**Purpose**
Our gait group needs a powered ankle-foot prosthesis, tethered to equipment beside a treadmill. It lets us try out foot behaviours on amputee volunteers before anyone builds a wearable version. It is worn on the right leg, below the knee. We build two a year, for ourselves and a partner laboratory.

**What it must do**
- Control the size of the ground force and its place in stance, over at least 160 mm fore-aft and, at the forefoot, 60 mm sideways
- Plantarflex 20°, dorsiflex 25° and roll 45°
- Move the heel contact 45 mm vertically while the forefoot stays still
- Push continuously with half the wearer's weight at each side of the forefoot, and with all of it at the heel
- Move at 2 m/s at the forefoot and 1.2 m/s at the heel
- Measure contact forces and joint positions for our 1,000 Hz computer

**Loads and duty**
- Wearer up to 110 kg, in a ceiling harness
- His whole weight on either side of the forefoot; 1.5 times it at the heel
- One-hour indoor trials

**Limits**
- Foot: 1.5 kg, 300 x 130 mm in plan without its tether
- Floor to socket underside in stance: 340 mm
- Floor unit: 50 kg, for two people to move; at least 0.75 m from the foot

**Must fit**
- Clinic fittings: 30 mm tube, four M6 on a 36 mm square
- Our cabinet with 230 V servo drives, bridge amplifiers and computer

**Safety**
- Wearer and operator can each stop the drives
- The wearer is insulated from mains-powered equipment

**Cost**
- Bought parts and outside work below €25,000 a set, without the cabinet

**Making**
Small instrument workshop with machining, cutting, welding, printing and laminating; suppliers for casting, moulding, heat treatment, coatings, circuit boards, prosthetic and automation parts.

## Design

**What the wearer puts into the foot**

A 110 kg wearer weighs 1,080 N. That is the static load on one forefoot contact; the heel takes 1,620 N. The continuous drive loads are 540 N at each side of the forefoot and 1,080 N at the heel. I also allow a side force of a tenth of the vertical load.

**Three levers instead of a sole**

A rigid sole on a two-axis ankle gives pitch and roll, but its heel cannot move while the forefoot stays still. Four independent contacts need a fourth 10 kg gearmotor, which takes a 42.5 kg floor unit past 50 kg. Three contacts are enough: their three forces set the total and its place. I use two forefoot digits, 74 mm apart, and one heel digit.

The forefoot pads sit 150 mm from their joints. In stance the contact triangle is 189 mm long. A spacing of 90 mm would make the foot 131 mm wide over the shaft heads, just over the limit; 74 mm gives 115 mm.

The heel joint is the awkward one. On the ankle axis, its arm to the same pad place would be 68 mm. Swung from 22° to straight down, that yields only 68 x (1 - sin 22°) = 43 mm. I move the joint 56 mm forward and 6 mm down. The arm becomes 109 mm, and from 22° to 53.5° of dip the heel travels 109 x (sin 53.5° - sin 22°) = 47 mm.

**Ropes from the floor**

Hydraulic cylinders on the foot would need about 75 mm of stroke at the forefoot and 45 mm at the heel. Frame and digits leave at most 0.3 kg of the 1.5 kg for all three, with fluid and fittings. A 3 mm polymer rope in a steel conduit weighs almost nothing at the foot and pulls directly on the digit's rope arm. It can only press a pad down, so a latex band lifts it.

The forefoot rope arm is 90 mm long. A 130 mm arm would lower the rope force, but would make the foot 305 mm long. The heel's arm is 86 mm. With 83 mm the rope would pull on only 72 mm at the end of the heel's travel, and give 112 of the 118 Nm needed there.

**Motor, gearing and rope force**

All axes use a bought 2 kW servomotor with 4.8 Nm at 4,000 rpm, on a drum of 49 mm pitch diameter. The gearheads differ.

- Forefoot, 7:1: 4.8 x 7 x 0.95 / 0.0245 = 1,300 N at the drum. A conduit bend of 130° at friction 0.1 leaves 1,030 N. On at least 82 mm of effective arm that is 84 Nm, against 540 x 0.15 = 81 Nm.
- Heel, 10:1: 1,860 N at the drum and 1,560 N after 100° of bend. On at least 81 mm that is 126 Nm, against 1,080 x 0.109 = 118 Nm.

With 10:1 the forefoot would drop from 2.3 to 1.6 m/s; with 7:1 the heel would give about 88 Nm. So the ratios stay different.

Each drum is clamped in a friction torque limiter, which slips at 1,900 N of rope pull for the forefoot and 2,350 N for the heel. An inductive sensor reads the drum's rim and opens the stop circuit at a flat, 30° of drum past the digit's bumper. A broken sensor lead does the same.

**A frame of three forks under a bridge**

Milled in one piece, the frame needs a block of about 6.5 kg and long cutters between the forks. I make two mirrored halves, a front tower and an 8 mm bridge, all in 7075-T6, located by dowels. The forks' windows have 5.2 mm corner radii for a 10 mm cutter.

Each half has three M5 screws, two of them at the back, where push-off opens the joint. The wearer on one pad gives 1,080 x (150 - 37) mm = 122 Nm about the bridge's front edge. At 5 kN each the screws hold 5,000 x (2 x 38.5 + 8) mm = 425 Nm.

**Joints and hard stops**

Each digit turns with an 8 mm shaft of 100Cr6, hardened to 60 HRC and ground, in two HK0810 needle bearings. A horn on the pad arm meets the fork's roof as upper stop, so the wearer can stand with slack ropes. At the heel stop the pad is 101 mm behind its joint. The roof takes 1,620 x 101 / 40.5 = 4.0 kN, and each bearing (4.0 - 1.6) / 2 = 1.2 kN. With the rope holding that load it is (1.6 + 1.6 x 109 / 81) / 2 = 1.9 kN, and the side force adds at most 0.8 kN, against about 4 kN static capacity. The rope arm meets a bumper at the other end. Bumpers of 14 and 20 mm stop the forefoot digits at 50° of dip and the heel at 53.5°. With 10 and 12 mm they would swing on to where the ropes, on shorter arms, give only 81 and 114 Nm.

The digits are 13.6 mm wide, milled from 7075-T6 and pocketed to an I-section. With the whole wearer on a forefoot pad, the bending stress 50 mm from the joint is 108 Nm x 8.55 mm / 4,340 mm⁴ = 213 MPa at the upper stop. Held by the rope, the arm is worst 17 mm from the joint: 144 Nm x 9.84 mm / 6,270 mm⁴ = 226 MPa, and 84 MPa from the side force, against a yield strength of about 500 MPa.

**Pads, sensing and insulation**

Round pads keep the ground force passing through their axles. They rock 4° each way on rubber inserts. Conduit friction makes motor current a poor measure of ground force, so each digit carries a full strain bridge, and an analog magnetic encoder reads each shaft.

Nylon housings and acetal washers separate the steel conduits from the foot. The stand is earthed.

**Reaching the limb**

Bought pyramids and tube clamps give alignment and match the clinic's parts. The 340 mm height leaves room for a 149 mm tube. The socket is printed in nylon from each wearer's cast. An aluminium block and spacers carry its screws' preload past the plastic.

**Processes for two sets a year**

A mould would cost thousands of euros for a few pieces, so housings, pads, covers and guards are printed in nylon powder, with 0.3 mm of play a side. Where fit matters, as in the encoder caps, the bores are milled afterwards. Short round metal pieces are turned. The stand plate, rubber treads and insulating washers are laser-cut; legs and rails are sawn from bar. Steel legs and rails would add about 16 kg, so the stand is aluminium.

**Cables, assembly and service**

The conduits are about 1.5 m long and leave to the wearer's right in one wide arc. The data cables hang in a longer loop, so the conduits tighten first. On the way to their keyed plugs, the sensor leads are tied to the tower and to the panel on the tube. Motor cables end in a closed connector, away from the signal ports.

Conduits are threaded through their housings before their ferrules are crimped. The front tower goes on the bridge first, then its digit; each half is fitted out complete and screwed on from above, where its screws can be retightened. Each fork's band follows it, and then come the tube, socket and panel. On the stand, limiters, ropes and guards follow the gearmotors. Sensors, current limits and slip loads are then set; the guards lift off for the limiters' nuts.

**Check against the brief**

- Place of the force: met, 189 mm fore-aft and, at the forefoot, 74 mm sideways. Control of its size, against the conduits' friction: to be tested.
- Angles: met, 25° plantarflexion, 29° dorsiflexion, 56° roll.
- Heel travel: met, 47 mm.
- Continuous push: to be tested. Up to the bumpers the sums leave 84 - 81 = 3 Nm at the forefoot and 126 - 118 = 8 Nm at the heel. The bands' pull takes an estimated 2 and 4 Nm of that.
- Speed: met, about 2.3 m/s at the forefoot and 1.3 m/s at the heel.
- Static loads: digits and bearings hold by calculation. The frame halves' noses are estimated at 300 MPa, and the bridge's twist under one loaded half is still to be worked out; they, the printed pads and the socket are to be tested.
- Sensing at 1,000 Hz, hour-long trials, both stop buttons and insulation: to be tested.
- Foot mass: 1.2 to 1.3 kg estimated; to be weighed.
- Foot size: met, 265 x 115 mm at its longest.
- Socket height: met, 307 mm.
- Floor unit: 42 to 45 kg estimated, to be weighed. Distance met, 0.84 m from the foot to the rails' ends.
- Clinic fittings: met, 30 mm tube and four M6 on a 36 mm square.
- Cabinet: not shown. Motors, encoders, bridges and plugs must be matched to its drives, amplifiers and sockets, whose data the group has yet to give.
- Cost: not costed. Quotes must be added up against the €25,000 before release. Common motors, bought adapters and the absence of moulds serve it.

Some weak spots remain. There is no brake, so without power the bands lift the digits and the harness matters. A safety relay, bought with the set and fitted in the cabinet, follows the stop circuit and opens the treadmill's emergency-stop circuit with it; this is tried before the first trial. The harness is set to catch the wearer as the foot sinks, first tried with a weight. The mechanism is open to dirt; the group must say whether cleaning between trials will do. Room for the wearer to drift on the belt is missed, because the conduits are short. They and the data cables must be lengthened, and by how much has to be worked out from the drift that the harness allows. Near the stand the slack then bends the conduits more. Each further 10° costs 1.7% of the push. At the forefoot that is 1.4 Nm, more than the 84 - 81 - 2 = 1 Nm that it has to spare, so the forefoot gearheads must change too: 8:1 would give 84 x 8 / 7 = 96 Nm, at 2.3 x 7 / 8 = 2.0 m/s. The continuous push must then be checked there too. The loose stand tips at 42.5 x 9.81 x 330 / 754 = 180 N at best, so its rails are bolted to the floor for every trial. Four M10 bolts, anchors to suit the laboratory's floor and 14 mm sleeves, which carry the rails past the rubber feet, come with each set. With the wearer's whole weight in the conduits, each rear bolt would take 1,080 x 754 / 560 / 2 = 730 N, which is little for an M10.

Not yet in the model that follows:
- the longer conduits and data cables
- the forefoot gearheads to suit them
- the rails' floor bolts, anchors and sleeves

They hold up its release.

design.py (build123d, millimetres) builds the pieces and their assembly, and ends with product, the parts list, where each made piece names the folder of its shop programs. Part 1 of 4:

FILE: design.py
"""Tethered ankle-foot prosthesis with three rope-driven digits, worn on a right leg.

Pieces of the foot are drawn in side view: X forward, Y up the pylon, Z to the wearer's right, from the ankle axis.
Upright pieces have X forward and Z up the pylon.
"""
import math
from collections import namedtuple

from build123d import *


# ---- Stance
TRACK = 74  # between the forefoot digits
LEAN = 6  # the pylon leans forward
TOE_DIP = 13  # pad arm below the frame's horizontal
TOE_UP, HEEL_UP = 1.5, 22  # dips at the upper stops: with slack ropes the wearer stands on the treads, and the rope arms clear the belt
HEEL_PIVOT = (56, -6)  # so far forward, the heel gives its 47 mm of travel with a short swing of its rope arm

# ---- Digits
Digit = namedtuple("Digit", "arm lever bend hub pockets lever_pocket wrap cover gear torque peak speed")
TOE = Digit(arm=150, lever=90, bend=27, hub=10.5, pockets=((16, 52), (58, 74), (81, 108)), lever_pocket=(17, 62), wrap=(24, 37), cover=(61, 94),
            gear=7, torque=84, peak=100, speed=880)
HEEL = Digit(arm=109, lever=86, bend=25, hub=11.5, pockets=((16, 71), (77, 89)), lever_pocket=(17, 40), wrap=(49, 62), cover=(63, 85),
             gear=10, torque=126, peak=135, speed=685)
WEARER_KG, HEEL_STRIKE = 110, 1.5  # the heel strikes with so many times his weight
DIGIT_W, FLANGE, DIGIT_POCKET = 13.6, 2.5, 4.5
NECK_R, NECK_L, TIP_R = 5.5, 22, 5.5
ROPE_D, ROPE_HOLE, ROPE_MOUTH, KNOT_D = 3, 4, 6, 7.5
ROPE_TILT = 5  # the rope's bush points at the pulley in the middle of the stride
EYE_D, EYE_MOUTH, EYE_BELL = 6, 5.2, 8  # the rope's bush, and the radius of its bell mouth
EYE_HEAD, EYE_THROAT, KNOT_POCKET = (8, 0.6), 6.4, (8.2, 5.5)  # the bush's head, its countersink for the knot, and the pocket in the lever's tip that takes both
BUSH_OD, BUSH_L = 7, 5  # two wrapped bushes (ISO 3547) in an H7 seat, each pressed flush with its side
GAUGE = (10, 6.5, 0.2)  # dual-grid foil
COVER_WALL, COVER_ROOM, COVER_SIDE, BARB = 1.3, 2.3, 1.2, 0.6  # the cover's inside
WRAP_T, WIRE_D = 1.2, 1.5

# ---- Pads and return bands
PAD_R, PAD_W, TREAD_T = 17.5, 25, 2
TREAD_FROM, TREAD_ARC = -135, 165
PAD_AXLE, PAD_ROCK = 5, 4  # the pad rocks so many degrees each way
PAD_SLEEVE = (15, 4.3)  # spreads the axle's load in each nylon cheek
CUSHION, CUSHION_X, SQUEEZE = (6, 8, 4), -9.5, 0.5
CUSHION_SEAT, CUSHION_ROOM = 0.6, 1  # the depth of an insert's seat, and the room round it above that, into which it bulges
CLEAT, CLEAT_TILT, CLEAT_W, CLEAT_R = (-10, 14.5), -11, 21, 4
BAND_H, BAND_T, PRELOAD = 7, 3.5, 0.2
POST_X, POST_D, POST_NECK, POST_H = 46, 8, 5, 12.5
HEEL_POST_Y, HEEL_POST_D, HEEL_POST_L, HEEL_POST_HOLE = 14, 5, 10, (7.5, 9)  # the hole's thread and depth
POST_WASHER, HEEL_WASHER = (16, 4.3, 1.2), (15, 5.3, 1)  # wider than the bands' loops, they keep them on their posts

# ---- Joints
SHAFT_D, SHAFT_FIT, SHAFT_HEAD, SHAFT_FLAT = 8, 0.01, (12, 1.5), (0.5, 6)  # journal and flat
NEEDLE_OD, NEEDLE_L, PRESS = 12, 10, 0.04  # HK0810, pressed flush with its boss into a seat that is reamed so much under size
THRUST, THRUST_SUNK = (16, 8.4, 1.5), 0.5  # bonded into a recess in the hub
MAGNET, MAGNET_SUNK = (4, 2), 1  # it stands out of the steel shaft, which would short its field
ENCODER, AIR_GAP = (8, 3), 0.8
CAP_D, CAP_H, CAP_EAR, CAP_FIT = 22, 12.4, 2.5, 0.05  # CAP_FIT: on the boss and on the encoder
CAP_SCREW_R, CAP_SCREW_ANGLES = 12, (25, 155)  # where a key reaches them between the forks
LEAD_IN = 0.4

# ---- Frame: three forks under a bridge. Outlines are (x, y, corner radius).
FORK_W, SLOT_W, SLOT_R, DECK = 24, 16, 5.2, 24
BOSS_D, BOSS_H, SIDE_POCKET = 17, 6.5, 1.5
Fork = namedtuple("Fork", "pivot root roof top plate conduit pulley bumper bumper_d screws dowels cap_turn")
REAR = Fork(pivot=(0, 0), root=(-7, 37), roof=15.5, top=70, plate=5, conduit=-79.5, pulley=(-86.5, 53.5), bumper=(-69.5, 43.5), bumper_d=14,
            screws=((-1.5, -5), (-1.5, 5), (29, 0)), dowels=15, cap_turn=0)
FRONT = Fork(pivot=HEEL_PIVOT, root=(-12, 36), roof=6, top=72, plate=6, conduit=125, pulley=(132, 54.5), bumper=(111.5, 43), bumper_d=20,
             screws=((2, 0), (28, 0)), dowels=-6, cap_turn=0)
CHEEK_X = 23  # a frame half's walls end here; its roof runs on as a nose
NOSE, NOSE_R = 50, 4  # the nose ends under the band's post, where it is the digit's upper stop
TOE_LAND, HEEL_LAND = (44, NOSE), (37, 44)  # from where to where, from its pivot, a digit meets the roof of its fork
HEAD_W = 28  # the front tower's square top plate
HALF_OUTLINE = [(-92, REAR.top, 0), (-92, 48, 5.5), (-81, 46.5, 4.5), (-75, 38, 5), (-66, 35.5, 4), (-24, -7, 3), (7, -12, 3),
                (CHEEK_X, 5, 1), (CHEEK_X, REAR.roof, 4.2), (NOSE, REAR.roof, 0), (NOSE, DECK, 0), (-36, DECK, 20), (-67, REAR.top, 0)]
HALF_POCKET = [(-87.5, 66, 2.1), (-87.5, 61.5, 2.1), (-79, 61.5, 6), (-78, 50.5, 2.1), (-62, 50.5, 7), (-62, 36.5, 2.1), (-22.5, -3, 2.1),
               (-15.5, -3, 2.1), (-15.5, 19, 4), (-38, 19, 20), (-69, 66, 2.1)]
TOWER_OUTLINE = [(FRONT.root[0], DECK, 0), (FRONT.root[0], FRONT.roof, 0), (17.5, FRONT.roof, 5), (17.5, -18.5, 12), (70.5, -18.5, 12), (70.5, 4, 12), (108.5, 36.5, 20),
                 (FRONT.conduit + HEAD_W / 2, 51, 7), (FRONT.conduit + HEAD_W / 2, FRONT.top, 0), (FRONT.conduit - HEAD_W / 2, FRONT.top, 0),
                 (FRONT.conduit - HEAD_W / 2, 65.5, 4.2), (39, DECK, 5)]
DOWEL_D, DOWEL_SEAT, DOWEL_SLIP, DOWEL_L, DOWEL_Z = 3, 2.98, 3.02, 12, 6  # m6: pressed flush with the bridge's top, free in the forks
ROOF_ACCESS = (5.4, 6.6)  # place and size of the hole through which a forefoot digit's set screw goes in
BRIDGE_SQUARE, BRIDGE_T, BRIDGE_SPAN, WING_BACK = 52, 8, TRACK + FORK_W, -12
LEAD_TIE_AT, LEAD_TIE_HOLES = (50, 21), (7, 3)  # where three sensor leads are tied to each wall of the front tower; pitch and size of the holes
PULLEY_D, PULLEY_W, PULLEY_R, PULLEY_GROOVE, PULLEY_HUB = 18, 13.2, 7, 4, (11, 13.9)  # PULLEY_R: to the rope's middle
PULLEY_AXLE, PULLEY_BORE, PULLEY_NEEDLE_L = 4, 8, 8  # HK0408
PULLEY_WASHER, PULLEY_SPIGOT = (11, 4.4, 0.8), 2.9
BUMPER_L, BUMPER_BORE = 15.9, 4.2

# ---- Conduit ends
CONDUIT_D = 7
REAR_END = ((0, 25, 24, 2), (15, 24, 23, 4.5), (29, 22, 22, 8))  # height, length, width, corner radius
FRONT_END = ((0, 28, 28, 2), (16, 24.5, 25, 4.5), (32, 23, 22, 7))
END_SCREW_X, END_PILOT = 8.3, 1.7
INSULATOR, FERRULE, FERRULE_FLOOR = (11, 4, 1.5), (9, 12), 1.5
CRIMP, CRIMP_BITE = (3, 9), 0.2  # from where to where a ferrule is pressed into the conduit's jacket, and how deep
RELIEF_CONE, RELIEF_STEM, RELIEF_BEAD = (21, 11, 10.5), (13, 12), (13.9, 9)  # stem and bead
RELIEF_SEAT, RELIEF_GROOVE, RELIEF_LEAD = 13.1, 14.3, 0.8  # the stem is free in its seat, and the bead holds

# ---- Standard prosthetic fittings: four-hole male pyramid (M6 on a 36 mm square), receiver with four M8 set screws, 30 mm tube
FOUR_HOLE, PYRAMID_PLATE, PYRAMID_T = 36, 50, 5.5
DOME_R, DOME_Z, PYRAMID_NECK, PYRAMID_SLOPE, PYRAMID_H = 33, -16.6, (14.3, 15.3), 15, 25.5
GRIP_Z = 20.5  # where the set screws bear
TUBE_D, TUBE_WALL, TUBE_SEAT, CLAMP_TOP = 30, 2, 29.5, 58.5
CLAMP_BOLT, CLAMP_LUG = (-21, 51), 16

# ---- Socket and sleeve. Rows are (height, width, shift to the inner side, fullness: 2 is round); the limb is as deep as it is wide
# The rows are those of one wearer; the prosthetist takes each wearer's own from a cast.
SOCKET_Y, SOCKET_WALL = 240, 4
LINER_T, LINER_OVER = 3, (1.1, 1.25, 1.35, 1.4)  # the gel liner, and its rings above the brim as shares of the way to the trim line
# The trim line lies at the middle of the kneecap in front, high over the condyles, and low behind the knee
TRIM_LINE, SOCKET_LEVEL = (197, 230, 168), 115  # SOCKET_LEVEL: the highest level section
# By height: how far the section turns triangular, with its apex on the shin, which keys it against twist
WEDGE = {67: 0.02, 82: 0.04, 98: 0.05, 115: 0.06, 134: 0.06, 155: 0.06, 176: 0.05, 197: 0.04, 218: 0.02}
# By height: how far the wall swells inward at the patellar tendon, behind the calf and over the condyles. Above each, it flares out to the brim
BARS = {134: (0, 3, 0), 155: (1, 7, 0), 176: (7, 0, 0), 197: (1, 0, 1), 218: (0, 0, 4)}
LIMB_ROWS = ((0, 52, 0, 6), (8, 54, 0, 4.5), (17, 63, 0, 2.8), (28, 79, 1, 2.2), (40, 92, 2, 2), (53, 102, 3, 2), (67, 108, 3, 2), (82, 111, 2, 2),
             (98, 112, -1, 2), (115, 113, -3, 2), (134, 116, -5, 2), (155, 118, -4, 2), (176, 121, -3, 2), (197, 124, -1, 2), (218, 126, 0, 2))
THIGH_ROWS = tuple((242 + 24 * n, width, (n + 1) / 2, 2) for n, width in enumerate((128, 131, 135, 139, 144, 149, 155, 161)))  # knee and thigh under the sleeve
SOCKET_FLOOR, BLOCK, BLOCK_T, BLOCK_R, SPACER_D = 27, 46, 8, 5, 10
BOWL_ROWS = ((SOCKET_FLOOR + BLOCK_T, 76, 0, 2), (43, 86, 1.5, 2), (53, 96, 3, 2), (67, 106, 3, 2))  # the wall thickens inward toward the floor
DISTAL_PAD = (66, 8)
SLEEVE_T, SLEEVE_HEM, SLEEVE_TILT, SLEEVE_GRIP = 3, 133, 8, 0.5

# ---- Connector panel, with D-sub shells E (9 pins) and A (15 pins)
DSub = namedtuple("DSub", "pins x flange posts shell cores")
DSUB_9 = DSub(pins=9, x=43.5, flange=30.8, posts=25, shell=16.3, cores=3)
DSUB_15 = DSub(pins=15, x=26.5, flange=39.2, posts=33.3, shell=24.6, cores=4)
DSUB_DEPTH, DSUB_NOSE, DSUB_PITCH, DSUB_TAIL, JACK_H, HOOD_H, HOOD_T = 12.5, 6, 2.77, 8.3, 4.8, 26, 15.5
DSUB_CUT = 1.75  # round the socket's nose: the standard opening for rear mounting, 11.4 wide, which the plug's shell enters
CASE_Y, CASE_H, CASE_WALL, CASE_CAP_H = 92, 62, 1.5, 18
CASE_OUTLINE = [(18, -21.5, 2), (34, -21.5, 3), (52, -17.2, 2), (52, 17.2, 2), (34, 21.5, 3), (18, 21.5, 2)]
CASE_SCREW, CASE_OUTLET, CASE_FLOOR = (30.5, 3.5), (35, 11, 6.7), 2.5  # the outlet passes one lead's plug at a time
BOARD_L, BOARD_T = 48, 1.6
HEADER_PITCH, HEADER_L, HEADER_H, HEADER_MOUTH, HEADER_GAP = 2, 7.6, 4.8, -42, 1.5  # JST PH, side entry; the mouths, from the board's upper edge
LEAD_PLUG, LEAD_GRIP = (4.8, 2), 0.04  # length inside and outside the header, and the friction lock's grip
TIE_YS, TIE_W, TIE_T = (149, 103), 4.8, 1.2
SMALL_TIE, TIE_BITE = (2.5, 1), 0.1  # width and thickness, and how far it presses into the leads
TONGUE, TONGUE_FOOT = (3, 3 * WIRE_D, 6), (1.2, 2)  # under the cap: the leads are tied to it, and its foot keeps the tie on
STRAP_AT, STRAP_WAY, STRAP_W, STRAP_T, TETHER_D = (-85, 40, 385), (-0.6, 0, 0.8), 12, 1.5, 18
ENCODER_CABLE, GAUGE_CABLE, IN_SLEEVE = 4.5, 6, 3.5  # IN_SLEEVE: each one's distance from the tether's middle
DATA_TIE_AT, DATA_TIE_WAY = (-9, -61, 296), (-0.5, 0, 0.8)
MARKER, MARKER_WAY = (9, 30), (-0.5, -0.05, 0.8)  # the white tape on the lateral conduit, under the strap
BUNDLE = ((MARKER[0] + 2, 145), (CONDUIT_D + 1, 0))  # room and bearing of the lateral and the medial conduit beside the tether

# ---- Off-board motor stand: X toward the wearer, Z up from the gearheads' faces
STAND_AT, MOTOR_PITCH = (-1250, 0, 722), 105
STAND_PLATE, STAND_T, STAND_CENTRE = (150, 600), 10, (15, 0)
LEG_D, LEG_GRID, LEG_HOLE, FOOT_H = 30, (120, 560), (22, 26), 15
RAIL, RAIL_FEET, RAIL_BOLTS, FLOOR_BOLT = (700, 40, 20), 660, 560, 11  # the rails are bolted to the floor for every trial
GEAR_PILOT, GEAR_CIRCLE, GEAR_SHAFT, GEAR_L, MOTOR_SQUARE, MOTOR_L = 60, 70, 20, 112, 100, 185
HUB_Z, HUB_SEAT, KEY = 12, 34, (6, 25)  # the torque limiter's hub on the gearhead's shaft
HUB_FLANGE, HUB_D, HUB_H, HUB_FLATS, HUB_PITCH, HUB_RECESS = (58, 8), 35, 51, 32, 1.5, 27
LINING_T, PRESSURE_T, DISC_SPRING, HUB_NUT = 3, 4, (57, 35.5, 1.8, 2.4), (52, 8)  # the disc spring is 3.3 high when free
SLIP_PLAY, SLIP_BUSH_L = 0.04, 21.5  # the bush centres the drum while it slips, and is shorter than it
DRUM_D, DRUM_BORE, DRUM_FLANGE, DRUM_FLANGE_T, DRUM_H = 46, 40, 74, (4, 5), 22
DRUM_KNOT, DRUM_FLAT = (33, -75), 4  # radius and bearing of the rope's hole, from the flat in the upper flange; the flat's depth
SENSOR, SENSOR_GAP, SENSOR_CABLE = (8, 1, 50), 1, 3.3  # thread, pitch and length of the travel sensor
FLAT_LEAD, OVERRUN = 23, 30  # degrees: the sensor drops out so far before the flat's middle, and so far past the digit's bumper, for the rope's stretch
ANCHOR, ANCHOR_Y, ANCHOR_R, ANCHOR_X, ANCHOR_SCREW_Y = (24, 52, 41), -8, 3, 66, 11  # ANCHOR_Y: the block's middle, from the rope
ANCHOR_ROPE_Z, ANCHOR_BORE, ANCHOR_SEAT, ANCHOR_LOCK_WAY = 22, 5, 10, 8
GUARD_W, GUARD_H, GUARD_R, GUARD_WALL, GUARD_SLOT = 88, 58, 10, 2.5, (7, 28)
GUARD_EAR, KEEPER_GAP, KEEPER_FOOT = (10, 49, 4), 1, 7.5
OUTLET_AT, OUTLET_SCREWS, OUTLET_FLANGE, OUTLET_BODY, OUTLET_ENTRY = (15, 235), (105, 45), (117, 57, 5), (93, 50, 77), 32
POWER_CABLE, FEEDBACK_CABLE, EARTH_WIRE, GLAND_CIRCLE = 9, 6, 4, 12
GLAND_M20, GLAND_M32 = (20, 25, 27), (32, 36, 35)  # thread, spanner size, height
SENSOR_PORTS, PORT_FLANGE, PORT_ARM = ((-35, 163), (-35, 189)), 4, (22, 29)  # encoders and gauges; a plug's height and its arm
CLIP_AT, CLIP_W, CLIP_T, CLIP_LINER, CLIP_SCREW, CLIP_WASHER = (70, 176), 12, 0.8, 1.5, 17, (10, 5.3, 1)
STOP_AT, STOP_SCREWS, STOP_ENTRY, STOP_CABLE = (15, -200), ((-27, 20), (27, -20)), (34, 13.5), 7.5
PENDANT_AT, PENDANT_GRIP, PENDANT_HEAD = (15, -272), (32, 90), (44, 25)
HOLSTER_GATE, HOLSTER_R = 22, 3  # the lead slips out of the plate's end through this gate
PENDANT_COIL = (24, 12, 16)  # radius, pitch and turns of the coiled lead
EARTH_AT, LUG_T, LUG_BARREL, EARTH_WASHER = (-50, 143), 1, (5.6, 6), (8, 4.3, 0.5)

CLEARANCE = {2: 2.4, 3: 3.4, 4: 4.5, 5: 5.5, 6: 6.6, 8: 9}
PITCH = {2: 0.4, 3: 0.5, 4: 0.7, 5: 0.8, 6: 1, 8: 1.25}
CSK = {5: 11.2, 6: 13.44, 8: 17.92}  # ISO 10642 heads
DRILL_POINT = 0.3  # of its diameter, at 118 degrees
PRINT_PLAY = 0.3  # on each side, between a printed piece and what it takes
SINK = 0.2  # countersunk heads lie so far under the face
UP_FROM = (Align.CENTER, Align.CENTER, Align.MIN)
DOWN_FROM = (Align.CENTER, Align.CENTER, Align.MAX)


def polar(radius, angle):
    return Vector(radius * math.cos(math.radians(angle)), radius * math.sin(math.radians(angle)))


def turned(point, angle):
    return Vector(point).rotate(Axis.Z, angle)


def slope(hub, end, length):
    """Half angle of a lever that tapers from one radius to another."""
    return math.degrees(math.asin((hub - end) / length))


def arm_slope(digit):
    return slope(digit.hub, NECK_R, digit.arm - NECK_L)


def lever_slope(digit):
    return slope(digit.hub, TIP_R, digit.lever)


def depth_at(digit, x, angle):
    """Half depth of an arm that tapers at this angle, x from the pivot."""
    return (digit.hub - x * math.sin(math.radians(angle))) / math.cos(math.radians(angle))


def gauge_x(digit):
    """The gauges lie over the rib between the last two pockets."""
    return (digit.pockets[-2][1] + digit.pockets[-1][0]) / 2


def lowest_dip(digit, fork):
    """The dip at which the rope arm meets its bumper."""
    x, y = abs(fork.bumper[0] - fork.pivot[0]), fork.bumper[1] - fork.pivot[1]
    return digit.bend + lever_slope(digit) + math.degrees(math.atan2(y, x) - math.asin((digit.hub + fork.bumper_d / 2) / math.hypot(x, y)))


def lock_angle(digit):
    """The hub's set screw stands on the upper side, which is in compression, square to the arm that leaves its key a way."""
    return 90 - arm_slope(digit) if digit is TOE else 90 + digit.bend + lever_slope(digit)


TREAD_R = PAD_R + TREAD_T
THRUST_SEAT = THRUST[0] + 0.1
ANKLE_Z = TREAD_R - polar(TOE.arm, -TOE_DIP - LEAN).Y
HEEL_DIP = LEAN + math.degrees(math.asin((ANKLE_Z + turned(HEEL_PIVOT, -LEAN).Y - TREAD_R) / HEEL.arm))
BOSS_Z = FORK_W / 2 + BOSS_H
ENCODER_Z = BOSS_H + MAGNET[1] - MAGNET_SUNK + AIR_GAP  # from the fork's wall
CAP_SCREWS = [tuple(polar(CAP_SCREW_R, angle))[:2] for angle in CAP_SCREW_ANGLES]
PYRAMID_Y = DECK + BRIDGE_T
TUBE_L = SOCKET_Y - PYRAMID_Y - 2 * TUBE_SEAT
LEG_L = STAND_AT[2] - RAIL[2] - FOOT_H
DRUM_R = (DRUM_D + ROPE_D) / 2
DRUM_Z = HUB_Z + HUB_FLANGE[1] + LINING_T
PRESSURE_Z = DRUM_Z + DRUM_H + LINING_T
SLIP_NUT_Z = PRESSURE_Z + PRESSURE_T + DISC_SPRING[3]
SENSOR_Z = DRUM_Z + DRUM_H - DRUM_FLANGE_T[1] / 2 - STAND_T  # over the plate
MOTOR_YS = (MOTOR_PITCH, 0, -MOTOR_PITCH)


# ---- Sketches and features that several pieces use

def outline(corners):
    """A polygon with a radius at each corner."""
    with BuildSketch() as shape:
        Polygon(*[corner[:2] for corner in corners], align=None)
        for x, y, radius in corners:
            if radius:
                fillet(shape.vertices().sort_by_distance((x, y, 0))[0], radius)
    return shape.sketch


def taper(hub, end, length, angle=0):
    """A lever from a circle at the origin to a smaller one."""
    tip, lean = polar(length, angle), 90 - slope(hub, end, length)
    with BuildSketch() as shape:
        Polygon(polar(hub, angle - lean), tip + polar(end, angle - lean), tip + polar(end, angle + lean), polar(hub, angle + lean), align=None)
        Circle(hub)
        with Locations(tip):
            Circle(end)
    return shape.sketch


def lathe(profile):
    """A solid of revolution about Z from (radius, z) corners."""
    with BuildPart() as part:
        with BuildSketch(Plane.XZ):
            Polygon(*profile, align=None)
        revolve(axis=Axis.Z)
    return part.part


def ring(outside, bore, height):
    return lathe([(bore / 2, 0), (outside / 2, 0), (outside / 2, height), (bore / 2, height)])


def bore(d, length, lead=LEAD_IN):
    """A through bore about Z, centred, with a lead-in at each end."""
    r, z = d / 2, length / 2
    return lathe([(0, -z), (r + lead, -z), (r, lead - z), (r, z - lead), (r + lead, z), (0, z)])


def countersink(d, mouth, depth):
    """A hole that goes down from z = 0 under a 90 degree cone."""
    return lathe([(0, 3), (0, -depth), (d / 2, -depth), (d / 2, (d - mouth) / 2), (mouth / 2, 0), (mouth / 2, 3)])


def blind_thread(d, thread, depth):
    """A tapped hole that goes down from z = 0 and ends in the drill's point."""
    core = (d - PITCH[d]) / 2
    return lathe([(0, 0), (0, -depth - 2 * DRILL_POINT * core), (core, -depth), (core, -thread), (d / 2, -thread), (d / 2, 0)])


def facing(point, way):
    """The place at a point with its Z along a direction."""
    return Location(Plane(point, z_dir=way))


# ---- Frame

def fork_dowels(fork):
    return [(fork.dowels, z) for z in (-DOWEL_Z, DOWEL_Z)]


def fork_cap_screws(fork):
    return [tuple(Vector(fork.pivot) + turned(at, fork.cap_turn))[:2] for at in CAP_SCREWS]


def fork_body(fork, corners, cap_side):
    """Two walls with bearing bosses, joined by a root under the bridge and by the tower's top plate."""
    ahead = fork.conduit > 0
    with BuildPart() as part:
        extrude(outline(corners), amount=FORK_W / 2, both=True)
        with Locations(fork.pivot):
            Cylinder(BOSS_D / 2, 2 * BOSS_Z)
            add(bore(NEEDLE_OD - PRESS, 2 * BOSS_Z), mode=Mode.SUBTRACT)
        with Locations((0, fork.roof)):
            Box(300, 60, SLOT_W, align=(Align.CENTER, Align.MAX, Align.CENTER), mode=Mode.SUBTRACT)
        with BuildSketch(Plane.XZ.offset(fork.plate - fork.top)):  # the window between the walls of the tower
            with Locations((fork.root[1] + 75 if ahead else fork.root[0] - 75, 0)):
                RectangleRounded(150, SLOT_W, SLOT_R)
        extrude(amount=fork.top, mode=Mode.SUBTRACT)
        with Locations(fork.pulley):
            add(bore(PULLEY_AXLE, FORK_W), mode=Mode.SUBTRACT)
        with Locations(fork.bumper):
            Hole(CLEARANCE[4] / 2)
        with Locations(*[(x, y, cap_side * FORK_W / 2) for x, y in fork_cap_screws(fork)]):
            Cylinder(1, FORK_W / 2, mode=Mode.SUBTRACT)  # M2
        with Locations(*[facing((x, DECK, z), (0, 1, 0)) for x, z in fork_dowels(fork)]):
            add(countersink(DOWEL_SLIP, DOWEL_SLIP + 2 * LEAD_IN, DECK - fork.roof), mode=Mode.SUBTRACT)
        for x, d in ((0, CLEARANCE[4]), (-END_SCREW_X, CLEARANCE[2]), (END_SCREW_X, CLEARANCE[2])):
            with Locations(facing((fork.conduit + x, fork.top, 0), (0, 1, 0))):
                Cylinder(d / 2, fork.plate, align=DOWN_FROM, mode=Mode.SUBTRACT)
    return part.part


def nose_waste():
    """In plan, what is cut from the nose so that the band's strands swing past it."""
    start, side = REAR.root[1], FORK_W / 2
    with BuildSketch() as waste:
        with Locations((start, 0)):
            Rectangle(NOSE + 1 - start, FORK_W + 2, align=(Align.MIN, Align.CENTER))
        add(outline([(0, -side - 1, 0), (start, -side - 1, 0), (start, -side, 0), (NOSE + NOSE_R / 2, 0, NOSE_R), (start, side, 0), (start, side + 1, 0), (0, side + 1, 0)]),
            mode=Mode.SUBTRACT)
    return waste.sketch


def make_right_half():
    """Three screws from above hold it; two of them stand at the back, where push-off would open the joint."""
    with BuildPart() as half:
        add(fork_body(REAR, HALF_OUTLINE, cap_side=-1))
        extrude(Plane.XZ.offset(-DECK) * nose_waste(), amount=DECK - REAR.roof, dir=(0, -1, 0), mode=Mode.SUBTRACT)
        with Locations(*[facing((x, DECK, z), (0, 1, 0)) for x, z in REAR.screws]):
            Cylinder(2.5, DECK - REAR.roof, align=DOWN_FROM, mode=Mode.SUBTRACT)  # M5
        for z in (-FORK_W / 2, FORK_W / 2):
            extrude(Pos(0, 0, z) * outline(HALF_POCKET), amount=SIDE_POCKET, both=True, mode=Mode.SUBTRACT)
        with Locations(facing((ROOF_ACCESS[0], DECK, 0), (0, 1, 0))):
            Cylinder(ROOF_ACCESS[1] / 2, DECK - REAR.roof, align=DOWN_FROM, mode=Mode.SUBTRACT)
    return half.part


def make_left_half():
    with BuildPart() as half:
        add(mirror(make_right_half(), Plane.XY, mode=Mode.PRIVATE))
    return half.part


TIE_HOLES = [(LEAD_TIE_AT[0] + side * LEAD_TIE_HOLES[0] / 2, LEAD_TIE_AT[1]) for side in (-1, 1)]


def make_front_tower():
    with BuildPart() as tower:
        add(fork_body(FRONT, TOWER_OUTLINE, cap_side=1))
        with Locations(*[facing((x, FRONT.roof, z), (0, -1, 0)) for x, z in FRONT.screws]):
            add(countersink(CLEARANCE[5], CSK[5] + 2 * SINK, DECK - FRONT.roof), mode=Mode.SUBTRACT)
        with Locations(*TIE_HOLES):
            Hole(LEAD_TIE_HOLES[1] / 2)
        with Locations(*[(FRONT.conduit, FRONT.top - FRONT.plate / 2, side * (HEAD_W + FORK_W) / 4) for side in (-1, 1)]):
            Box(HEAD_W, FRONT.plate, (HEAD_W - FORK_W) / 2)
        with Locations(facing((FRONT.root[0], HEEL_POST_Y, 0), (-1, 0, 0))):
            add(blind_thread(4, *HEEL_POST_HOLE), mode=Mode.SUBTRACT)  # for the heel band's post
    return tower.part


FORKS = ((REAR, -TRACK / 2), (REAR, TRACK / 2), (FRONT, 0))  # right, left, heel: each with its shift to the inner side
HALF_SCREWS = [(x, y + z) for fork, y in FORKS[:2] for x, z in fork.screws]
BRIDGE_DOWELS = [(x, y + z) for fork, y in FORKS for x, z in fork_dowels(fork)]
FOUR_HOLES = [(x * FOUR_HOLE / 2, y * FOUR_HOLE / 2) for x in (-1, 1) for y in (-1, 1)]
POSTS = [(POST_X, -TRACK / 2), (POST_X, TRACK / 2)]


def bridge_outline(neck):
    """The pyramid's square, with a wing over each frame half and a straight front that ties the wings together."""
    edge, front, span = BRIDGE_SQUARE / 2, REAR.root[1], BRIDGE_SPAN / 2
    side = [(-edge, -edge, 7), (WING_BACK, -edge, 6.5), (WING_BACK, -span, 3), (front, -span, 3), *neck]
    return outline(side + [(x, -y, r) for x, y, r in reversed(side)])


def bridge_plan():
    return bridge_outline([])


def bridge_horns():
    """The bridge's lowest layer: necks carry the band posts."""
    outer, inner = (-POST_D - TRACK) / 2, (POST_D - TRACK) / 2
    with BuildSketch() as shape:
        add(bridge_outline([(REAR.root[1], outer, 2.2), (POST_X, outer, 0), (POST_X, inner, 0), (REAR.root[1], inner, 2.2)]))
        with Locations(*POSTS):
            Circle(POST_D / 2)
    return shape.sketch


def make_bridge():
    with BuildPart() as bridge:
        extrude(bridge_plan(), amount=BRIDGE_T, dir=(0, 0, 1))
        extrude(bridge_horns(), amount=POST_NECK, dir=(0, 0, 1))
        with Locations(*POSTS):
            Cylinder(POST_D / 2, POST_H, align=UP_FROM)
        for places, d in ((FOUR_HOLES, 6), (FRONT.screws, 5), (POSTS, 4), (HALF_SCREWS, CLEARANCE[5])):
            with Locations(*places):
                Hole(d / 2)
        with Locations(*[(x, y, BRIDGE_T) for x, y in BRIDGE_DOWELS]):
            add(countersink(DOWEL_SEAT, DOWEL_SEAT + 2 * LEAD_IN, BRIDGE_T), mode=Mode.SUBTRACT)
    return bridge.part


def make_pulley():
    hub, flange = PULLEY_HUB[1] / 2, PULLEY_W / 2
    with BuildPart() as pulley:
        with BuildSketch(Plane.XZ):
            Polygon((0, -hub), (PULLEY_HUB[0] / 2, -hub), (PULLEY_D / 2, -flange), (PULLEY_D / 2, flange), (PULLEY_HUB[0] / 2, hub), (0, hub), align=None)
            with Locations((PULLEY_R - ROPE_D / 2 + 5, 0)):
                SlotOverall(10, PULLEY_GROOVE, mode=Mode.SUBTRACT)
        revolve(axis=Axis.Z)
        add(bore(PULLEY_BORE - PRESS, 2 * hub), mode=Mode.SUBTRACT)
    return pulley.part


PULLEY_WASHER_PROFILE = [(PULLEY_BORE / 2 - LEAD_IN, -PULLEY_SPIGOT), (PULLEY_BORE / 2, LEAD_IN - PULLEY_SPIGOT), (PULLEY_BORE / 2, 0), (PULLEY_WASHER[0] / 2, 0),
                         (PULLEY_WASHER[0] / 2, PULLEY_WASHER[2] - LEAD_IN), (PULLEY_WASHER[0] / 2 - LEAD_IN, PULLEY_WASHER[2])]


def make_pulley_washer():
    """Its spigot is pressed into the pulley, where it is the bearing's shoulder; its chamfer leads into the fork."""
    return lathe([(PULLEY_WASHER[1] / 2, -PULLEY_SPIGOT), *PULLEY_WASHER_PROFILE, (PULLEY_WASHER[1] / 2, PULLEY_WASHER[2])])


def bumper(d):
    with BuildPart() as part:
        Cylinder(d / 2, BUMPER_L)
        chamfer(part.edges().filter_by(GeomType.CIRCLE), 0.5)
        Hole(BUMPER_BORE / 2)
    return part.part


def make_toe_bumper():
    return bumper(REAR.bumper_d)


def make_heel_bumper():
    return bumper(FRONT.bumper_d)


CAP_BORES = ((BOSS_D + CAP_FIT, 0, BOSS_H + 0.5), (ENCODER[0] + CAP_FIT, BOSS_H + 0.5, ENCODER_Z + ENCODER[1]))  # diameter, from, to


def make_encoder_cap():
    """Piloted on the bearing's boss, it holds the encoder over the shaft's magnet; both bores are finished in one set-up."""
    with BuildPart() as cap:
        Cylinder(CAP_D / 2, CAP_H, align=UP_FROM)
        chamfer(cap.edges().group_by(Axis.Z)[-1], 1)
        with Locations(*CAP_SCREWS):
            Cylinder(3.2, CAP_EAR, align=UP_FROM)
            Hole(CLEARANCE[2] / 2)
        with Locations(*[(x, y, CAP_EAR) for x, y in CAP_SCREWS]):
            Cylinder(2.2, CAP_H, align=UP_FROM, mode=Mode.SUBTRACT)
        for d, start, end in CAP_BORES:
            with Locations(facing((0, 0, start), (0, 0, -1))):
                add(countersink(d, d + 2 * LEAD_IN, end - start), mode=Mode.SUBTRACT)
        Box(2.2, CAP_D, ENCODER_Z + ENCODER[1], align=(Align.CENTER, Align.MIN, Align.MIN), mode=Mode.SUBTRACT)  # the lead's way
    return cap.part


# ---- Conduit ends

def termination(rows):
    """A tapered housing that shuts in washer and ferrule and holds the urethane insert."""
    top = rows[-1][0]
    with BuildPart() as housing:
        for z, length, width, radius in rows:
            with BuildSketch(Plane.XY.offset(z)):
                RectangleRounded(length, width, radius)
        loft()
        for d, height in ((INSULATOR[0], INSULATOR[2]), (FERRULE[0], INSULATOR[2] + FERRULE[1]), (CONDUIT_D, top)):
            Cylinder(d / 2 + PRINT_PLAY, height + PRINT_PLAY, align=UP_FROM, mode=Mode.SUBTRACT)
        with Locations((0, 0, top)):
            add(countersink(RELIEF_SEAT, RELIEF_SEAT + 2 * RELIEF_LEAD, RELIEF_STEM[1]), mode=Mode.SUBTRACT)
        with Locations((0, 0, top - RELIEF_BEAD[1] + PRINT_PLAY)):
            Cylinder(RELIEF_GROOVE / 2, RELIEF_STEM[1] - RELIEF_BEAD[1] + 2 * PRINT_PLAY, align=DOWN_FROM, mode=Mode.SUBTRACT)
        with GridLocations(2 * END_SCREW_X, 0, 2, 1):
            Cylinder(END_PILOT / 2, 10, align=UP_FROM, mode=Mode.SUBTRACT)
    return housing.part


def make_rear_termination():
    return termination(REAR_END)


def make_front_termination():
    return termination(FRONT_END)


RELIEF_PROFILE = [(RELIEF_STEM[0] / 2 - 0.8, -RELIEF_STEM[1]), (RELIEF_BEAD[0] / 2, -RELIEF_BEAD[1] - 0.6), (RELIEF_BEAD[0] / 2, -RELIEF_BEAD[1]),
                  (RELIEF_STEM[0] / 2, -RELIEF_BEAD[1]), (RELIEF_STEM[0] / 2, 0),
                  (RELIEF_CONE[0] / 2, 0), (RELIEF_CONE[0] / 2, 0.6), (RELIEF_CONE[1] / 2, RELIEF_CONE[2])]


def make_relief_insert():
    return lathe([(CONDUIT_D / 2, -RELIEF_STEM[1]), *RELIEF_PROFILE, (CONDUIT_D / 2, RELIEF_CONE[2])])


def make_insulating_washer():
    return ring(*INSULATOR)


FERRULE_BORE = CONDUIT_D + 0.1


def ferrule_body(bite=0):
    """A cup for the conduit's end; bite: how far its waist is pressed in."""
    r, length, (low, high) = FERRULE[0] / 2, FERRULE[1], CRIMP
    waist = lambda radius: [(radius, low), (radius - bite, low + 0.5), (radius - bite, high - 0.5), (radius, high)] if bite else []
    return lathe([(ROPE_HOLE / 2, 0), (r - 0.3, 0), (r, 0.3), *waist(r), (r, length - 0.3), (r - 0.3, length), (FERRULE_BORE / 2 + 0.3, length), (FERRULE_BORE / 2, length - 0.3),
                  *waist(FERRULE_BORE / 2)[::-1], (FERRULE_BORE / 2, FERRULE_FLOOR), (ROPE_HOLE / 2, FERRULE_FLOOR)])


def make_ferrule():
    """Crimped on the conduit, once that has been threaded through insert and termination."""
    return ferrule_body(CRIMP_BITE)


# ---- Digits: X along the pad arm, Y to its upper side, from the pivot

def land(digit):
    """The horn that meets the fork's roof at the upper stop; its first two corners lie inside the arm."""
    (near, far), roof, up, back, ahead = (TOE_LAND, REAR.roof, TOE_UP, 6, 6) if digit is TOE else (HEEL_LAND, FRONT.roof - HEEL_PIVOT[1], HEEL_UP, 22, 1)
    axis = lambda x: -x * math.tan(math.radians(up))
    return [turned(p, up) for p in ((near - back, axis(near - back)), (far + ahead, axis(far + ahead)), (far, roof), (near, roof))]


def digit_outline(digit):
    """Pad arm and rope arm, with the land that meets the fork's roof as the upper stop."""
    with BuildSketch() as shape:
        add(taper(digit.hub, NECK_R, digit.arm - NECK_L))
        with Locations((digit.arm - NECK_L / 2, 0)):
            SlotCenterToCenter(NECK_L, 2 * NECK_R)
        add(taper(digit.hub, TIP_R, digit.lever, 180 + digit.bend))
        fillet(shape.vertices().sort_by_distance(polar(digit.hub, 270 + digit.bend / 2))[0], 15)  # the crook
        horn = land(digit)
        Polygon(*horn, align=None)
        for inside, top in ((1, 2), (0, 3)):
            fillet(shape.vertices().sort_by_distance((horn[inside] + horn[top]) / 2)[0], 4.2)
    return shape.sketch


def digit_pockets(digit):
    """Side pockets leave an I-section."""
    spans = [(span, arm_slope(digit), 0) for span in digit.pockets] + [(digit.lever_pocket, lever_slope(digit), 180 + digit.bend)]
    with BuildSketch() as shape:
        for (near, far), angle, way in spans:
            a, b = depth_at(digit, near, angle) - FLANGE, depth_at(digit, far, angle) - FLANGE
            round_end = min(b - 0.3, 4.5)
            add(outline([(near, -a, 2.2), (far, -b, round_end), (far, b, round_end), (near, a, 2.2)]), rotation=way)
    return shape.sketch


def rope_mouths(digit):
    """The upper and lower mouth of the rope hole in the lever's tip, each looking outward."""
    tip, out = polar(digit.lever, 180 + digit.bend), polar(1, 90 + digit.bend - ROPE_TILT)
    return [(tip + out * TIP_R, out), (tip - out * TIP_R, -out)]


# The rope's bush, along its hole from the lever's lower mouth: its head lies on the drill's cone in the floor of the knot's pocket.
EYE_R = EYE_D / 2 - 0.02  # room for the retaining compound
pocket_floor = lambda radius: -KNOT_POCKET[1] - DRILL_POINT * (KNOT_POCKET[0] - 2 * radius)
EYE_TOP, EYE_FACE = -2 * TIP_R, pocket_floor(EYE_HEAD[0] / 2) + EYE_HEAD[1]
EYE_PROFILE = [(EYE_R - 0.2, EYE_TOP), (EYE_R, EYE_TOP + 0.2), (EYE_R, pocket_floor(EYE_R)), (EYE_HEAD[0] / 2, pocket_floor(EYE_HEAD[0] / 2)), (EYE_HEAD[0] / 2, EYE_FACE)]
BELL_L = math.sqrt(EYE_BELL ** 2 - (EYE_BELL - (EYE_MOUTH - ROPE_HOLE) / 2) ** 2)


def digit_body(digit):
    with BuildPart() as part:
        extrude(digit_outline(digit), amount=DIGIT_W / 2, both=True)
        for z in (-DIGIT_W / 2, DIGIT_W / 2):
            extrude(Pos(0, 0, z) * digit_pockets(digit), amount=DIGIT_POCKET, both=True, mode=Mode.SUBTRACT)
            with Locations((0, 0, z)):
                Cylinder(THRUST_SEAT / 2, 2 * THRUST_SUNK, mode=Mode.SUBTRACT)
        add(bore(SHAFT_D, DIGIT_W - 2 * THRUST_SUNK), mode=Mode.SUBTRACT)
        with Locations((digit.arm, 0)):
            add(bore(BUSH_OD, DIGIT_W), mode=Mode.SUBTRACT)
        with Locations(facing((0, 0, 0), polar(1, lock_angle(digit)))):
            Cylinder(2, digit.hub + 3, align=UP_FROM, mode=Mode.SUBTRACT)  # M4
        with Locations(facing(*rope_mouths(digit)[1])):
            add(lathe([(0, 1), (0, EYE_TOP - 1), (EYE_D / 2, EYE_TOP - 1), (EYE_D / 2, pocket_floor(EYE_D / 2)), (KNOT_POCKET[0] / 2, -KNOT_POCKET[1]), (KNOT_POCKET[0] / 2, 1)]),
                mode=Mode.SUBTRACT)
    return part.part


def make_forefoot_digit():
    return digit_body(TOE)


def make_heel_digit():
    return digit_body(HEEL)


def make_rope_bush():
    """The knot bears in its head, sunk in the lever's tip; the rope leaves over a bell mouth."""
    with BuildPart() as bush:
        with BuildSketch(Plane.XZ):
            with BuildLine():
                Polyline((EYE_MOUTH / 2, EYE_TOP), *EYE_PROFILE, (EYE_THROAT / 2, EYE_FACE), (ROPE_HOLE / 2, EYE_FACE - (EYE_THROAT - ROPE_HOLE) / 2), (ROPE_HOLE / 2, EYE_TOP + BELL_L))
                RadiusArc((ROPE_HOLE / 2, EYE_TOP + BELL_L), (EYE_MOUTH / 2, EYE_TOP), -EYE_BELL)
            make_face()
        revolve(axis=Axis.Z)
    return bush.part


SHAFT_NECK = BOSS_Z + 0.3  # the head stands clear of the boss
SHAFT_PROFILE = [((SHAFT_D - SHAFT_FIT) / 2 - 0.5, -BOSS_Z), ((SHAFT_D - SHAFT_FIT) / 2, 0.8 - BOSS_Z), ((SHAFT_D - SHAFT_FIT) / 2, SHAFT_NECK - 1),
                 (SHAFT_D / 2 - 0.3, SHAFT_NECK - 1), (SHAFT_D / 2 - 0.3, SHAFT_NECK), (SHAFT_HEAD[0] / 2, SHAFT_NECK),
                 (SHAFT_HEAD[0] / 2, SHAFT_NECK + SHAFT_HEAD[1] - 0.5), (SHAFT_HEAD[0] / 2 - 0.5, SHAFT_NECK + SHAFT_HEAD[1])]
SHAFT_RECESS, MAGNET_SEAT = (7, 0.6), MAGNET[0] + 0.1


def make_joint_shaft():
    """Ground journal for two HK0810, with a flat for the set screw and a seat for the encoder's magnet."""
    with BuildPart() as shaft:
        add(lathe([(0, -BOSS_Z), *SHAFT_PROFILE, (0, SHAFT_PROFILE[-1][1])]))
        with Locations((0, 0, SHAFT_PROFILE[-1][1])):
            Cylinder(SHAFT_RECESS[0] / 2, SHAFT_RECESS[1], align=DOWN_FROM, mode=Mode.SUBTRACT)
        with Locations((0, 0, -BOSS_Z)):
            Cylinder(MAGNET_SEAT / 2, MAGNET_SUNK, align=UP_FROM, mode=Mode.SUBTRACT)
        with Locations((SHAFT_D / 2, 0)):
            Box(2 * SHAFT_FLAT[0], SHAFT_D, SHAFT_FLAT[1], mode=Mode.SUBTRACT)
    return shaft.part


def make_thrust_washer():
    """Its chamfer leads the digit into the fork."""
    with BuildPart() as washer:
        add(ring(*THRUST))
        chamfer(washer.faces().sort_by(Axis.Z)[-1].outer_wire().edges(), 2 * LEAD_IN)
    return washer.part


def along_arm(digit, near, far, below, above):
    """A strip in side view that follows the pad arm's upper edge; below = None takes it down to the middle."""
    a, b = (depth_at(digit, x, arm_slope(digit)) for x in (near, far))
    low = (PRINT_PLAY, PRINT_PLAY) if below is None else (a + below, b + below)
    return outline([(near, low[0], 0), (far, low[1], 0), (far, b + above, 0), (near, a + above, 0)])


def gauge_cover(digit):
    """One shell of the clamshell. Bosses on its walls catch under the digit's flange, on both sides of the rib."""
    near, far = digit.cover
    inside = DIGIT_W / 2 + COVER_SIDE
    with BuildPart() as shell:
        extrude(along_arm(digit, near, far, None, COVER_ROOM + COVER_WALL), amount=inside + COVER_WALL, both=True)
        fillet(shell.faces().sort_by(Axis.Y)[-1].edges(), 0.8)
        extrude(along_arm(digit, near + 1.5, far - 1.5, -20, COVER_ROOM), amount=inside, both=True, mode=Mode.SUBTRACT)
        extrude(along_arm(digit, near - 1, far + 1, -20, -1.5), amount=inside, both=True, mode=Mode.SUBTRACT)
        extrude(along_arm(digit, near - 1, far + 1, -20, 0), amount=DIGIT_W / 2 + PRINT_PLAY, both=True, mode=Mode.SUBTRACT)
        extrude(along_arm(digit, near - 1, near + 2, -1, COVER_ROOM), amount=WIRE_D, both=True, mode=Mode.SUBTRACT)  # the wire's way
        for x in (digit.pockets[-2][1] - 7, digit.pockets[-1][0] + 2.2):
            catch = depth_at(digit, x + 3, arm_slope(digit)) - FLANGE - PRINT_PLAY
            with BuildSketch(Plane.ZY.offset(-x)):
                Polygon((inside + 0.5, PRINT_PLAY), (inside + 0.5, catch), (DIGIT_W / 2 - BARB, catch), (DIGIT_W / 2 - BARB, catch - 0.8),
                        (DIGIT_W / 2 + 0.5, PRINT_PLAY), align=None)
                mirror(about=Plane.YZ)
            extrude(amount=3, dir=(1, 0, 0))
    return shell.part


def make_toe_cover():
    return gauge_cover(TOE)


def make_heel_cover():
    return gauge_cover(HEEL)


def wire_wrap(digit):
    """Tape, stretched round the digit, that presses the gauge wire against its underside."""
    (near, far), room = digit.wrap, WIRE_D - TIE_BITE
    a, b = (depth_at(digit, x, arm_slope(digit)) for x in digit.wrap)
    strip = lambda below, above: outline([(near, -a - below, 0), (far, -b - below, 0), (far, b + above, 0), (near, a + above, 0)])
    with BuildPart() as wrap:
        extrude(strip(WRAP_T + room, WRAP_T), amount=DIGIT_W / 2 + WRAP_T, both=True)
        fillet(wrap.edges().sort_by(SortBy.LENGTH)[:4], WRAP_T)
        extrude(strip(0, 0), amount=DIGIT_W / 2, both=True, mode=Mode.SUBTRACT)
        extrude(strip(room, 0), amount=WIRE_D / 2, both=True, mode=Mode.SUBTRACT)
    return wrap.part


def make_wire_wrap():
    return wire_wrap(TOE)


def make_heel_wire_wrap():
    return wire_wrap(HEEL)


# ---- Pads and bands

def seat(point, angle):
    """The plane in which a band lies round a post; X points away from the band's other end."""
    return Plane(point, x_dir=polar(1, angle), z_dir=polar(1, angle + 90))

def make_pad():
    """A clevis round the digit's tip. Its lips, which run on along the cheeks beside the inserts, limit the rocking, and a cleat on top takes the return band."""
    slot, cleat, floor = DIGIT_W / 2 + 0.35, seat(CLEAT, CLEAT_TILT), NECK_R + CUSHION[2] - SQUEEZE
    with BuildPart() as pad:
        Cylinder(PAD_R, PAD_W)
        chamfer(pad.edges().filter_by(GeomType.CIRCLE), 0.5)
        with BuildSketch():
            Circle(NECK_R + 1)
            Rectangle(-CUSHION_X - CUSHION[0] / 2, 2 * NECK_R + 2, align=(Align.MAX, Align.CENTER))
            for angle in (-PAD_ROCK, PAD_ROCK):
                Rectangle(NECK_L, 2 * NECK_R, rotation=angle, align=(Align.MAX, Align.CENTER))
        extrude(amount=slot, both=True, mode=Mode.SUBTRACT)
        with Locations((CUSHION_X, 0)):
            for play, depth in ((PRINT_PLAY, floor), (CUSHION_ROOM, floor - CUSHION_SEAT)):
                Box(CUSHION[0] + 2 * play, 2 * depth, CUSHION[1] + 2 * play, mode=Mode.SUBTRACT)
        Hole(PAD_AXLE / 2 + 0.5)
        with Locations((0, 0, -PAD_W / 2), (0, 0, PAD_W / 2)):
            Cylinder(PAD_SLEEVE[0] / 2 + PRINT_PLAY, 2 * PAD_SLEEVE[1], mode=Mode.SUBTRACT)
        with BuildSketch(cleat.offset(-BAND_H / 2)):
            with Locations((CLEAT_R + BAND_T + 0.5, 0)):
                RectangleRounded(30, CLEAT_W + 2 * BAND_T + 1, CLEAT_R + BAND_T, align=(Align.MAX, Align.CENTER))
        extrude(amount=2 * BAND_H, mode=Mode.SUBTRACT)
        with BuildSketch(cleat.offset(-BAND_H / 2 - 1)):
            SlotOverall(CLEAT_W, 2 * CLEAT_R, rotation=90)
        extrude(amount=BAND_H + 2.4)
        with BuildSketch(cleat.offset(BAND_H / 2 + 0.2)):  # the lip keeps the band on
            with Locations((1.5, 0)):
                SlotOverall(CLEAT_W, 2 * CLEAT_R, rotation=90)
        extrude(amount=1.2)
    return pad.part


def make_pad_sleeve():
    """The two of a pad are bonded in with the axle through them."""
    with BuildPart() as sleeve:
        Cylinder(PAD_SLEEVE[0] / 2, PAD_SLEEVE[1])
        chamfer(sleeve.edges().group_by(Axis.Z)[-1], 0.3)
        add(bore(PAD_AXLE, PAD_SLEEVE[1], 0.3), mode=Mode.SUBTRACT)
    return sleeve.part


def make_tread():
    with BuildPart() as tread:
        with BuildSketch(Plane.XZ.rotated((0, 0, TREAD_FROM))):
            with Locations((PAD_R + TREAD_T / 2, 0)):
                Rectangle(TREAD_T, PAD_W)
        revolve(axis=Axis.Z, revolution_arc=TREAD_ARC)
    return tread.part


def make_pad_insert():
    with BuildPart() as insert:
        Box(*CUSHION, align=UP_FROM)
    return insert.part


TOE_POST = turned((POST_X, DECK + POST_NECK + BAND_H / 2), TOE_DIP)
HEEL_POST = turned((HEEL_PIVOT[0] - FRONT.root[0] + (HEEL_POST_L - HEEL_WASHER[2]) / 2, HEEL_POST_Y - HEEL_PIVOT[1]), HEEL_DIP)


def return_band(digit, post, angle, post_d):
    """A stretched latex loop from a post on the frame to the pad's cleat."""
    ends = ((seat(post, angle), post_d, post_d), (seat(Vector(digit.arm, 0) + Vector(CLEAT), CLEAT_TILT), CLEAT_W, 2 * CLEAT_R))
    with BuildPart() as band:
        for plane, width, depth in ends:
            with BuildSketch(plane):
                RectangleRounded(depth + 2 * BAND_T, width + 2 * BAND_T, depth / 2 + BAND_T - 0.1)
                RectangleRounded(depth - 2 * PRELOAD, width, depth / 2 - PRELOAD - 0.1, mode=Mode.SUBTRACT)
                Rectangle(40, 40, align=(Align.MAX, Align.CENTER), mode=Mode.SUBTRACT)
            extrude(amount=BAND_H / 2, both=True)
        for side in (-1, 1):
            corners = [[plane.origin + plane.z_dir * up * h * BAND_H / 2 + Vector(0, 0, side * (width / 2 + t)) for h, t in ((-1, 0), (1, 0), (1, BAND_T), (-1, BAND_T))]
                       for (plane, width, _), up in zip(ends, (-1, 1))]
            loft([Face(Wire.make_polygon(points)) for points in corners], ruled=True)
    return band.part


def make_toe_band():
    return return_band(TOE, TOE_POST, 180 + TOE_DIP, POST_D)


def make_heel_band():
    return return_band(HEEL, HEEL_POST, 90 + HEEL_DIP, HEEL_POST_D)


# ---- Pylon and socket

GRIP_WAY = Vector(math.cos(math.radians(PYRAMID_SLOPE)), 0, -math.sin(math.radians(PYRAMID_SLOPE)))
GRIP_AT = Vector(PYRAMID_NECK[0] / 2 + (GRIP_Z - PYRAMID_NECK[1]) * math.tan(math.radians(PYRAMID_SLOPE)), 0, GRIP_Z)
GRIPS = [(turned(GRIP_AT, angle), turned(GRIP_WAY, angle)) for angle in (0, 90, 180, 270)]


def make_pyramid_adapter():
    with BuildPart() as adapter:
        with Locations((0, 0, DOME_Z)):
            Sphere(DOME_R)
        split(bisect_by=Plane.XY.offset(PYRAMID_T))
        with BuildSketch():
            RectangleRounded(PYRAMID_PLATE + 1, PYRAMID_PLATE + 1, 7)
        extrude(amount=PYRAMID_T)
        for z in (PYRAMID_NECK[1] - 2, PYRAMID_H):
            side = PYRAMID_NECK[0] + 2 * (z - PYRAMID_NECK[1]) * math.tan(math.radians(PYRAMID_SLOPE))
            with BuildSketch(Plane.XY.offset(z)):
                RectangleRounded(side, side, side / 5)
        loft(ruled=True)
        chamfer(adapter.faces().sort_by(Axis.Z)[-1].edges(), 1.2)
        with Locations(*[(x, y, PYRAMID_T) for x, y in FOUR_HOLES]):
            add(countersink(CLEARANCE[6], CSK[6] + 2 * SINK, PYRAMID_T), mode=Mode.SUBTRACT)
            Cylinder(CSK[6] / 2 + SINK, 10, align=UP_FROM, mode=Mode.SUBTRACT)
    return adapter.part


def make_tube_clamp():
    """A pyramid receiver with a slit clamp for the tube, drawn as it sits on its pyramid."""
    with BuildPart() as clamp:
        add(lathe([(0, 11), (19, 11), (20, 12), (20, 25), (17.5, 33), (17.5, CLAMP_TOP), (0, CLAMP_TOP)]))
        with Locations(*[facing(point + way * 6, way) for point, way in GRIPS]):
            Cylinder(5.7, 6.5, align=UP_FROM)
        with Locations((CLAMP_BOLT[0] + 2, 0, CLAMP_BOLT[1])):
            Box(10, CLAMP_LUG, 12)
        with Locations(facing((CLAMP_BOLT[0], 0, CLAMP_BOLT[1]), (0, 1, 0))):
            Cylinder(6, CLAMP_LUG)
            Cylinder(2.5, 2 * CLAMP_LUG, mode=Mode.SUBTRACT)
            Cylinder(CLEARANCE[5] / 2, CLAMP_LUG, align=DOWN_FROM, mode=Mode.SUBTRACT)
        with Locations((0, 0, DOME_Z)):
            Sphere(DOME_R, mode=Mode.SUBTRACT)
        add(lathe([(0, 0), (13.5, 0), (13.5, TUBE_SEAT - 2), (10, TUBE_SEAT - 2), (10, TUBE_SEAT), (TUBE_D / 2 + 0.02, TUBE_SEAT),
                   (TUBE_D / 2 + 0.02, CLAMP_TOP - 1), (TUBE_D / 2 + 0.6, CLAMP_TOP), (0, CLAMP_TOP)]), mode=Mode.SUBTRACT)
        with Locations((-20, 0, CLAMP_TOP)):
            Box(20, 1.5, 22, align=DOWN_FROM, mode=Mode.SUBTRACT)
        with Locations(*[facing(*grip) for grip in GRIPS]):
            Cylinder(4, 20, align=UP_FROM, mode=Mode.SUBTRACT)
    return clamp.part


def make_pylon():
    return ring(TUBE_D, TUBE_D - 2 * TUBE_WALL, TUBE_L)


BEARINGS = [11.25 * n for n in range(32)]  # round the limb, from the shin


def girths(rows, grow, bars=False):
    """Rings of points from the square distal end over the triangular calf to the round thigh, larger than the rows by grow, measured square to the skin."""
    rings = []
    for k, (z, width, shift, fullness) in enumerate(rows):
        below, above = rows[max(k - 1, 0)], rows[min(k + 1, len(rows) - 1)]
        more = grow * math.hypot(1, (above[1] - below[1]) / 2 / (above[0] - below[0]))
        wedge, (front, back, sides) = WEDGE.get(z, 0), BARS.get(z, (0, 0, 0)) if bars else (0, 0, 0)
        rings.append([])
        for angle in BEARINGS:
            v = polar(1, angle)
            radius = width / 2 * (1 + wedge * polar(1, 3 * angle).X) / (1 + 4 * wedge ** 2) + more
            radius -= front * max(v.X, 0) ** 6 + back * min(v.X, 0) ** 2 + sides * v.Y ** 4
            rings[-1].append(Vector(0, shift, z) + v * radius / (abs(v.X) ** fullness + abs(v.Y) ** fullness) ** (1 / fullness))
    return rings


def girth_line(points):
    return Wire(Edge.make_spline(points, periodic=True, parameters=list(range(len(points) + 1))))


def limb(rows, grow, bars=False):
    with BuildPart() as body:
        add([Face(girth_line(points)) for points in girths(rows, grow, bars)])
        loft()
    return body.part


def trim_height(angle):
    (front, sides, back), ahead = TRIM_LINE, polar(1, angle).X
    return sides + ((front if ahead > 0 else back) - sides) * math.sin(math.pi / 2 * ahead ** 2)


def up_to_trim(rings, *beyond):
    """The level rings of a wall, and above them rings that rise by steps to the trim line, or beyond it."""
    def on_wall(n, z):
        low, high = next((a[n], b[n]) for a, b in zip(rings, rings[1:]) if b[n].Z >= z)
        return low + (high - low) * ((z - low.Z) / (high.Z - low.Z))

    return [points for points in rings if points[0].Z <= SOCKET_LEVEL] + [
        [on_wall(n, SOCKET_LEVEL + share * (trim_height(angle) - SOCKET_LEVEL)) for n, angle in enumerate(BEARINGS)] for share in (0.2, 0.4, 0.6, 0.78, 0.9, 0.97, 1, *beyond)]


def brimmed_cup(outside, inside):
    """One loft up the outside, over a half-round brim and down the inside."""
    brim = [[(a + b) / 2 + (a - b) / 2 * arc.X + Vector(0, 0, (a - b).length / 2 * arc.Y) for a, b in zip(outside[-1], inside[-1])]
            for arc in (polar(1, angle) for angle in (45, 90, 135))]
    return Solid.make_loft([girth_line(points) for points in outside + brim + inside[::-1]])


SOCKET_ROWS = BOWL_ROWS + LIMB_ROWS[7:] + THIGH_ROWS[:3]  # the socket's inside


def make_socket():
    """A total-surface-bearing socket with supracondylar wings and a flared, rounded brim."""
    with BuildPart() as socket:
        add(brimmed_cup(up_to_trim(girths(LIMB_ROWS + THIGH_ROWS, 0)), up_to_trim(girths(SOCKET_ROWS, -SOCKET_WALL, bars=True))))
        with BuildSketch(Plane.XY.offset(SOCKET_FLOOR)):
            RectangleRounded(BLOCK + 2 * PRINT_PLAY, BLOCK + 2 * PRINT_PLAY, BLOCK_R + PRINT_PLAY)
        extrude(amount=BLOCK_T + 1, mode=Mode.SUBTRACT)
        with Locations(*FOUR_HOLES):
            Cylinder(SPACER_D / 2 + PRINT_PLAY, SOCKET_FLOOR, align=UP_FROM, mode=Mode.SUBTRACT)
    return socket.part


def make_liner():
    """As worn: it lies between the limb and the socket, from the distal pad to above the brim."""
    outside, inside = (up_to_trim(girths(SOCKET_ROWS, -SOCKET_WALL - t, bars=True)[1:], *LINER_OVER) for t in (0, LINER_T))
    with BuildPart() as liner:
        add(brimmed_cup(outside, [[p + Vector(0, 0, LINER_T) for p in inside[0]]] + inside[1:]))
    return liner.part


def make_socket_spacer():
    """Takes a screw's preload from the adapter to the block, past the nylon."""
    with BuildPart() as spacer:
        add(ring(SPACER_D, CLEARANCE[6], SOCKET_FLOOR))
        chamfer(spacer.faces().sort_by(Axis.Z)[-1].outer_wire().edges(), 0.3)
    return spacer.part


def make_distal_pad():
    """Covers block and screw ends under the limb's end."""
    with BuildPart() as pad:
        Cylinder(DISTAL_PAD[0] / 2, DISTAL_PAD[1], align=UP_FROM)
    return pad.part


def make_socket_block():
    with BuildPart() as block:
        with BuildSketch():
            RectangleRounded(BLOCK, BLOCK, BLOCK_R)
        extrude(amount=BLOCK_T)
        with Locations(*FOUR_HOLES):
            Hole(3)
    return block.part


def make_sleeve():
    """As worn: stretched over the socket's rim, the knee and the thigh, it seals the socket and carries the prosthesis in the swing."""
    with BuildPart() as sleeve:
        add(limb(LIMB_ROWS + THIGH_ROWS, SLEEVE_T))
        add(limb(LIMB_ROWS + THIGH_ROWS, -SLEEVE_GRIP), mode=Mode.SUBTRACT)
        split(bisect_by=Plane((0, 0, SLEEVE_HEM), z_dir=Vector(0, 0, 1).rotate(Axis.Y, SLEEVE_TILT)))
    return sleeve.part


# ---- Connector panel

DSUBS = (DSUB_9, DSUB_15)
DSUB_Z = CASE_H - CASE_WALL  # the flanges lie under the case's top


def d_shell(dsub, grow):
    """The D outline of a connector's shell, across Y."""
    wide, deep = dsub.shell / 2 + grow, 3.95 + grow
    return outline([(x, y, 2 + grow) for x, y in ((deep, -wide - 0.3), (deep, wide + 0.3), (-deep, wide - 1), (-deep, 1 - wide))])
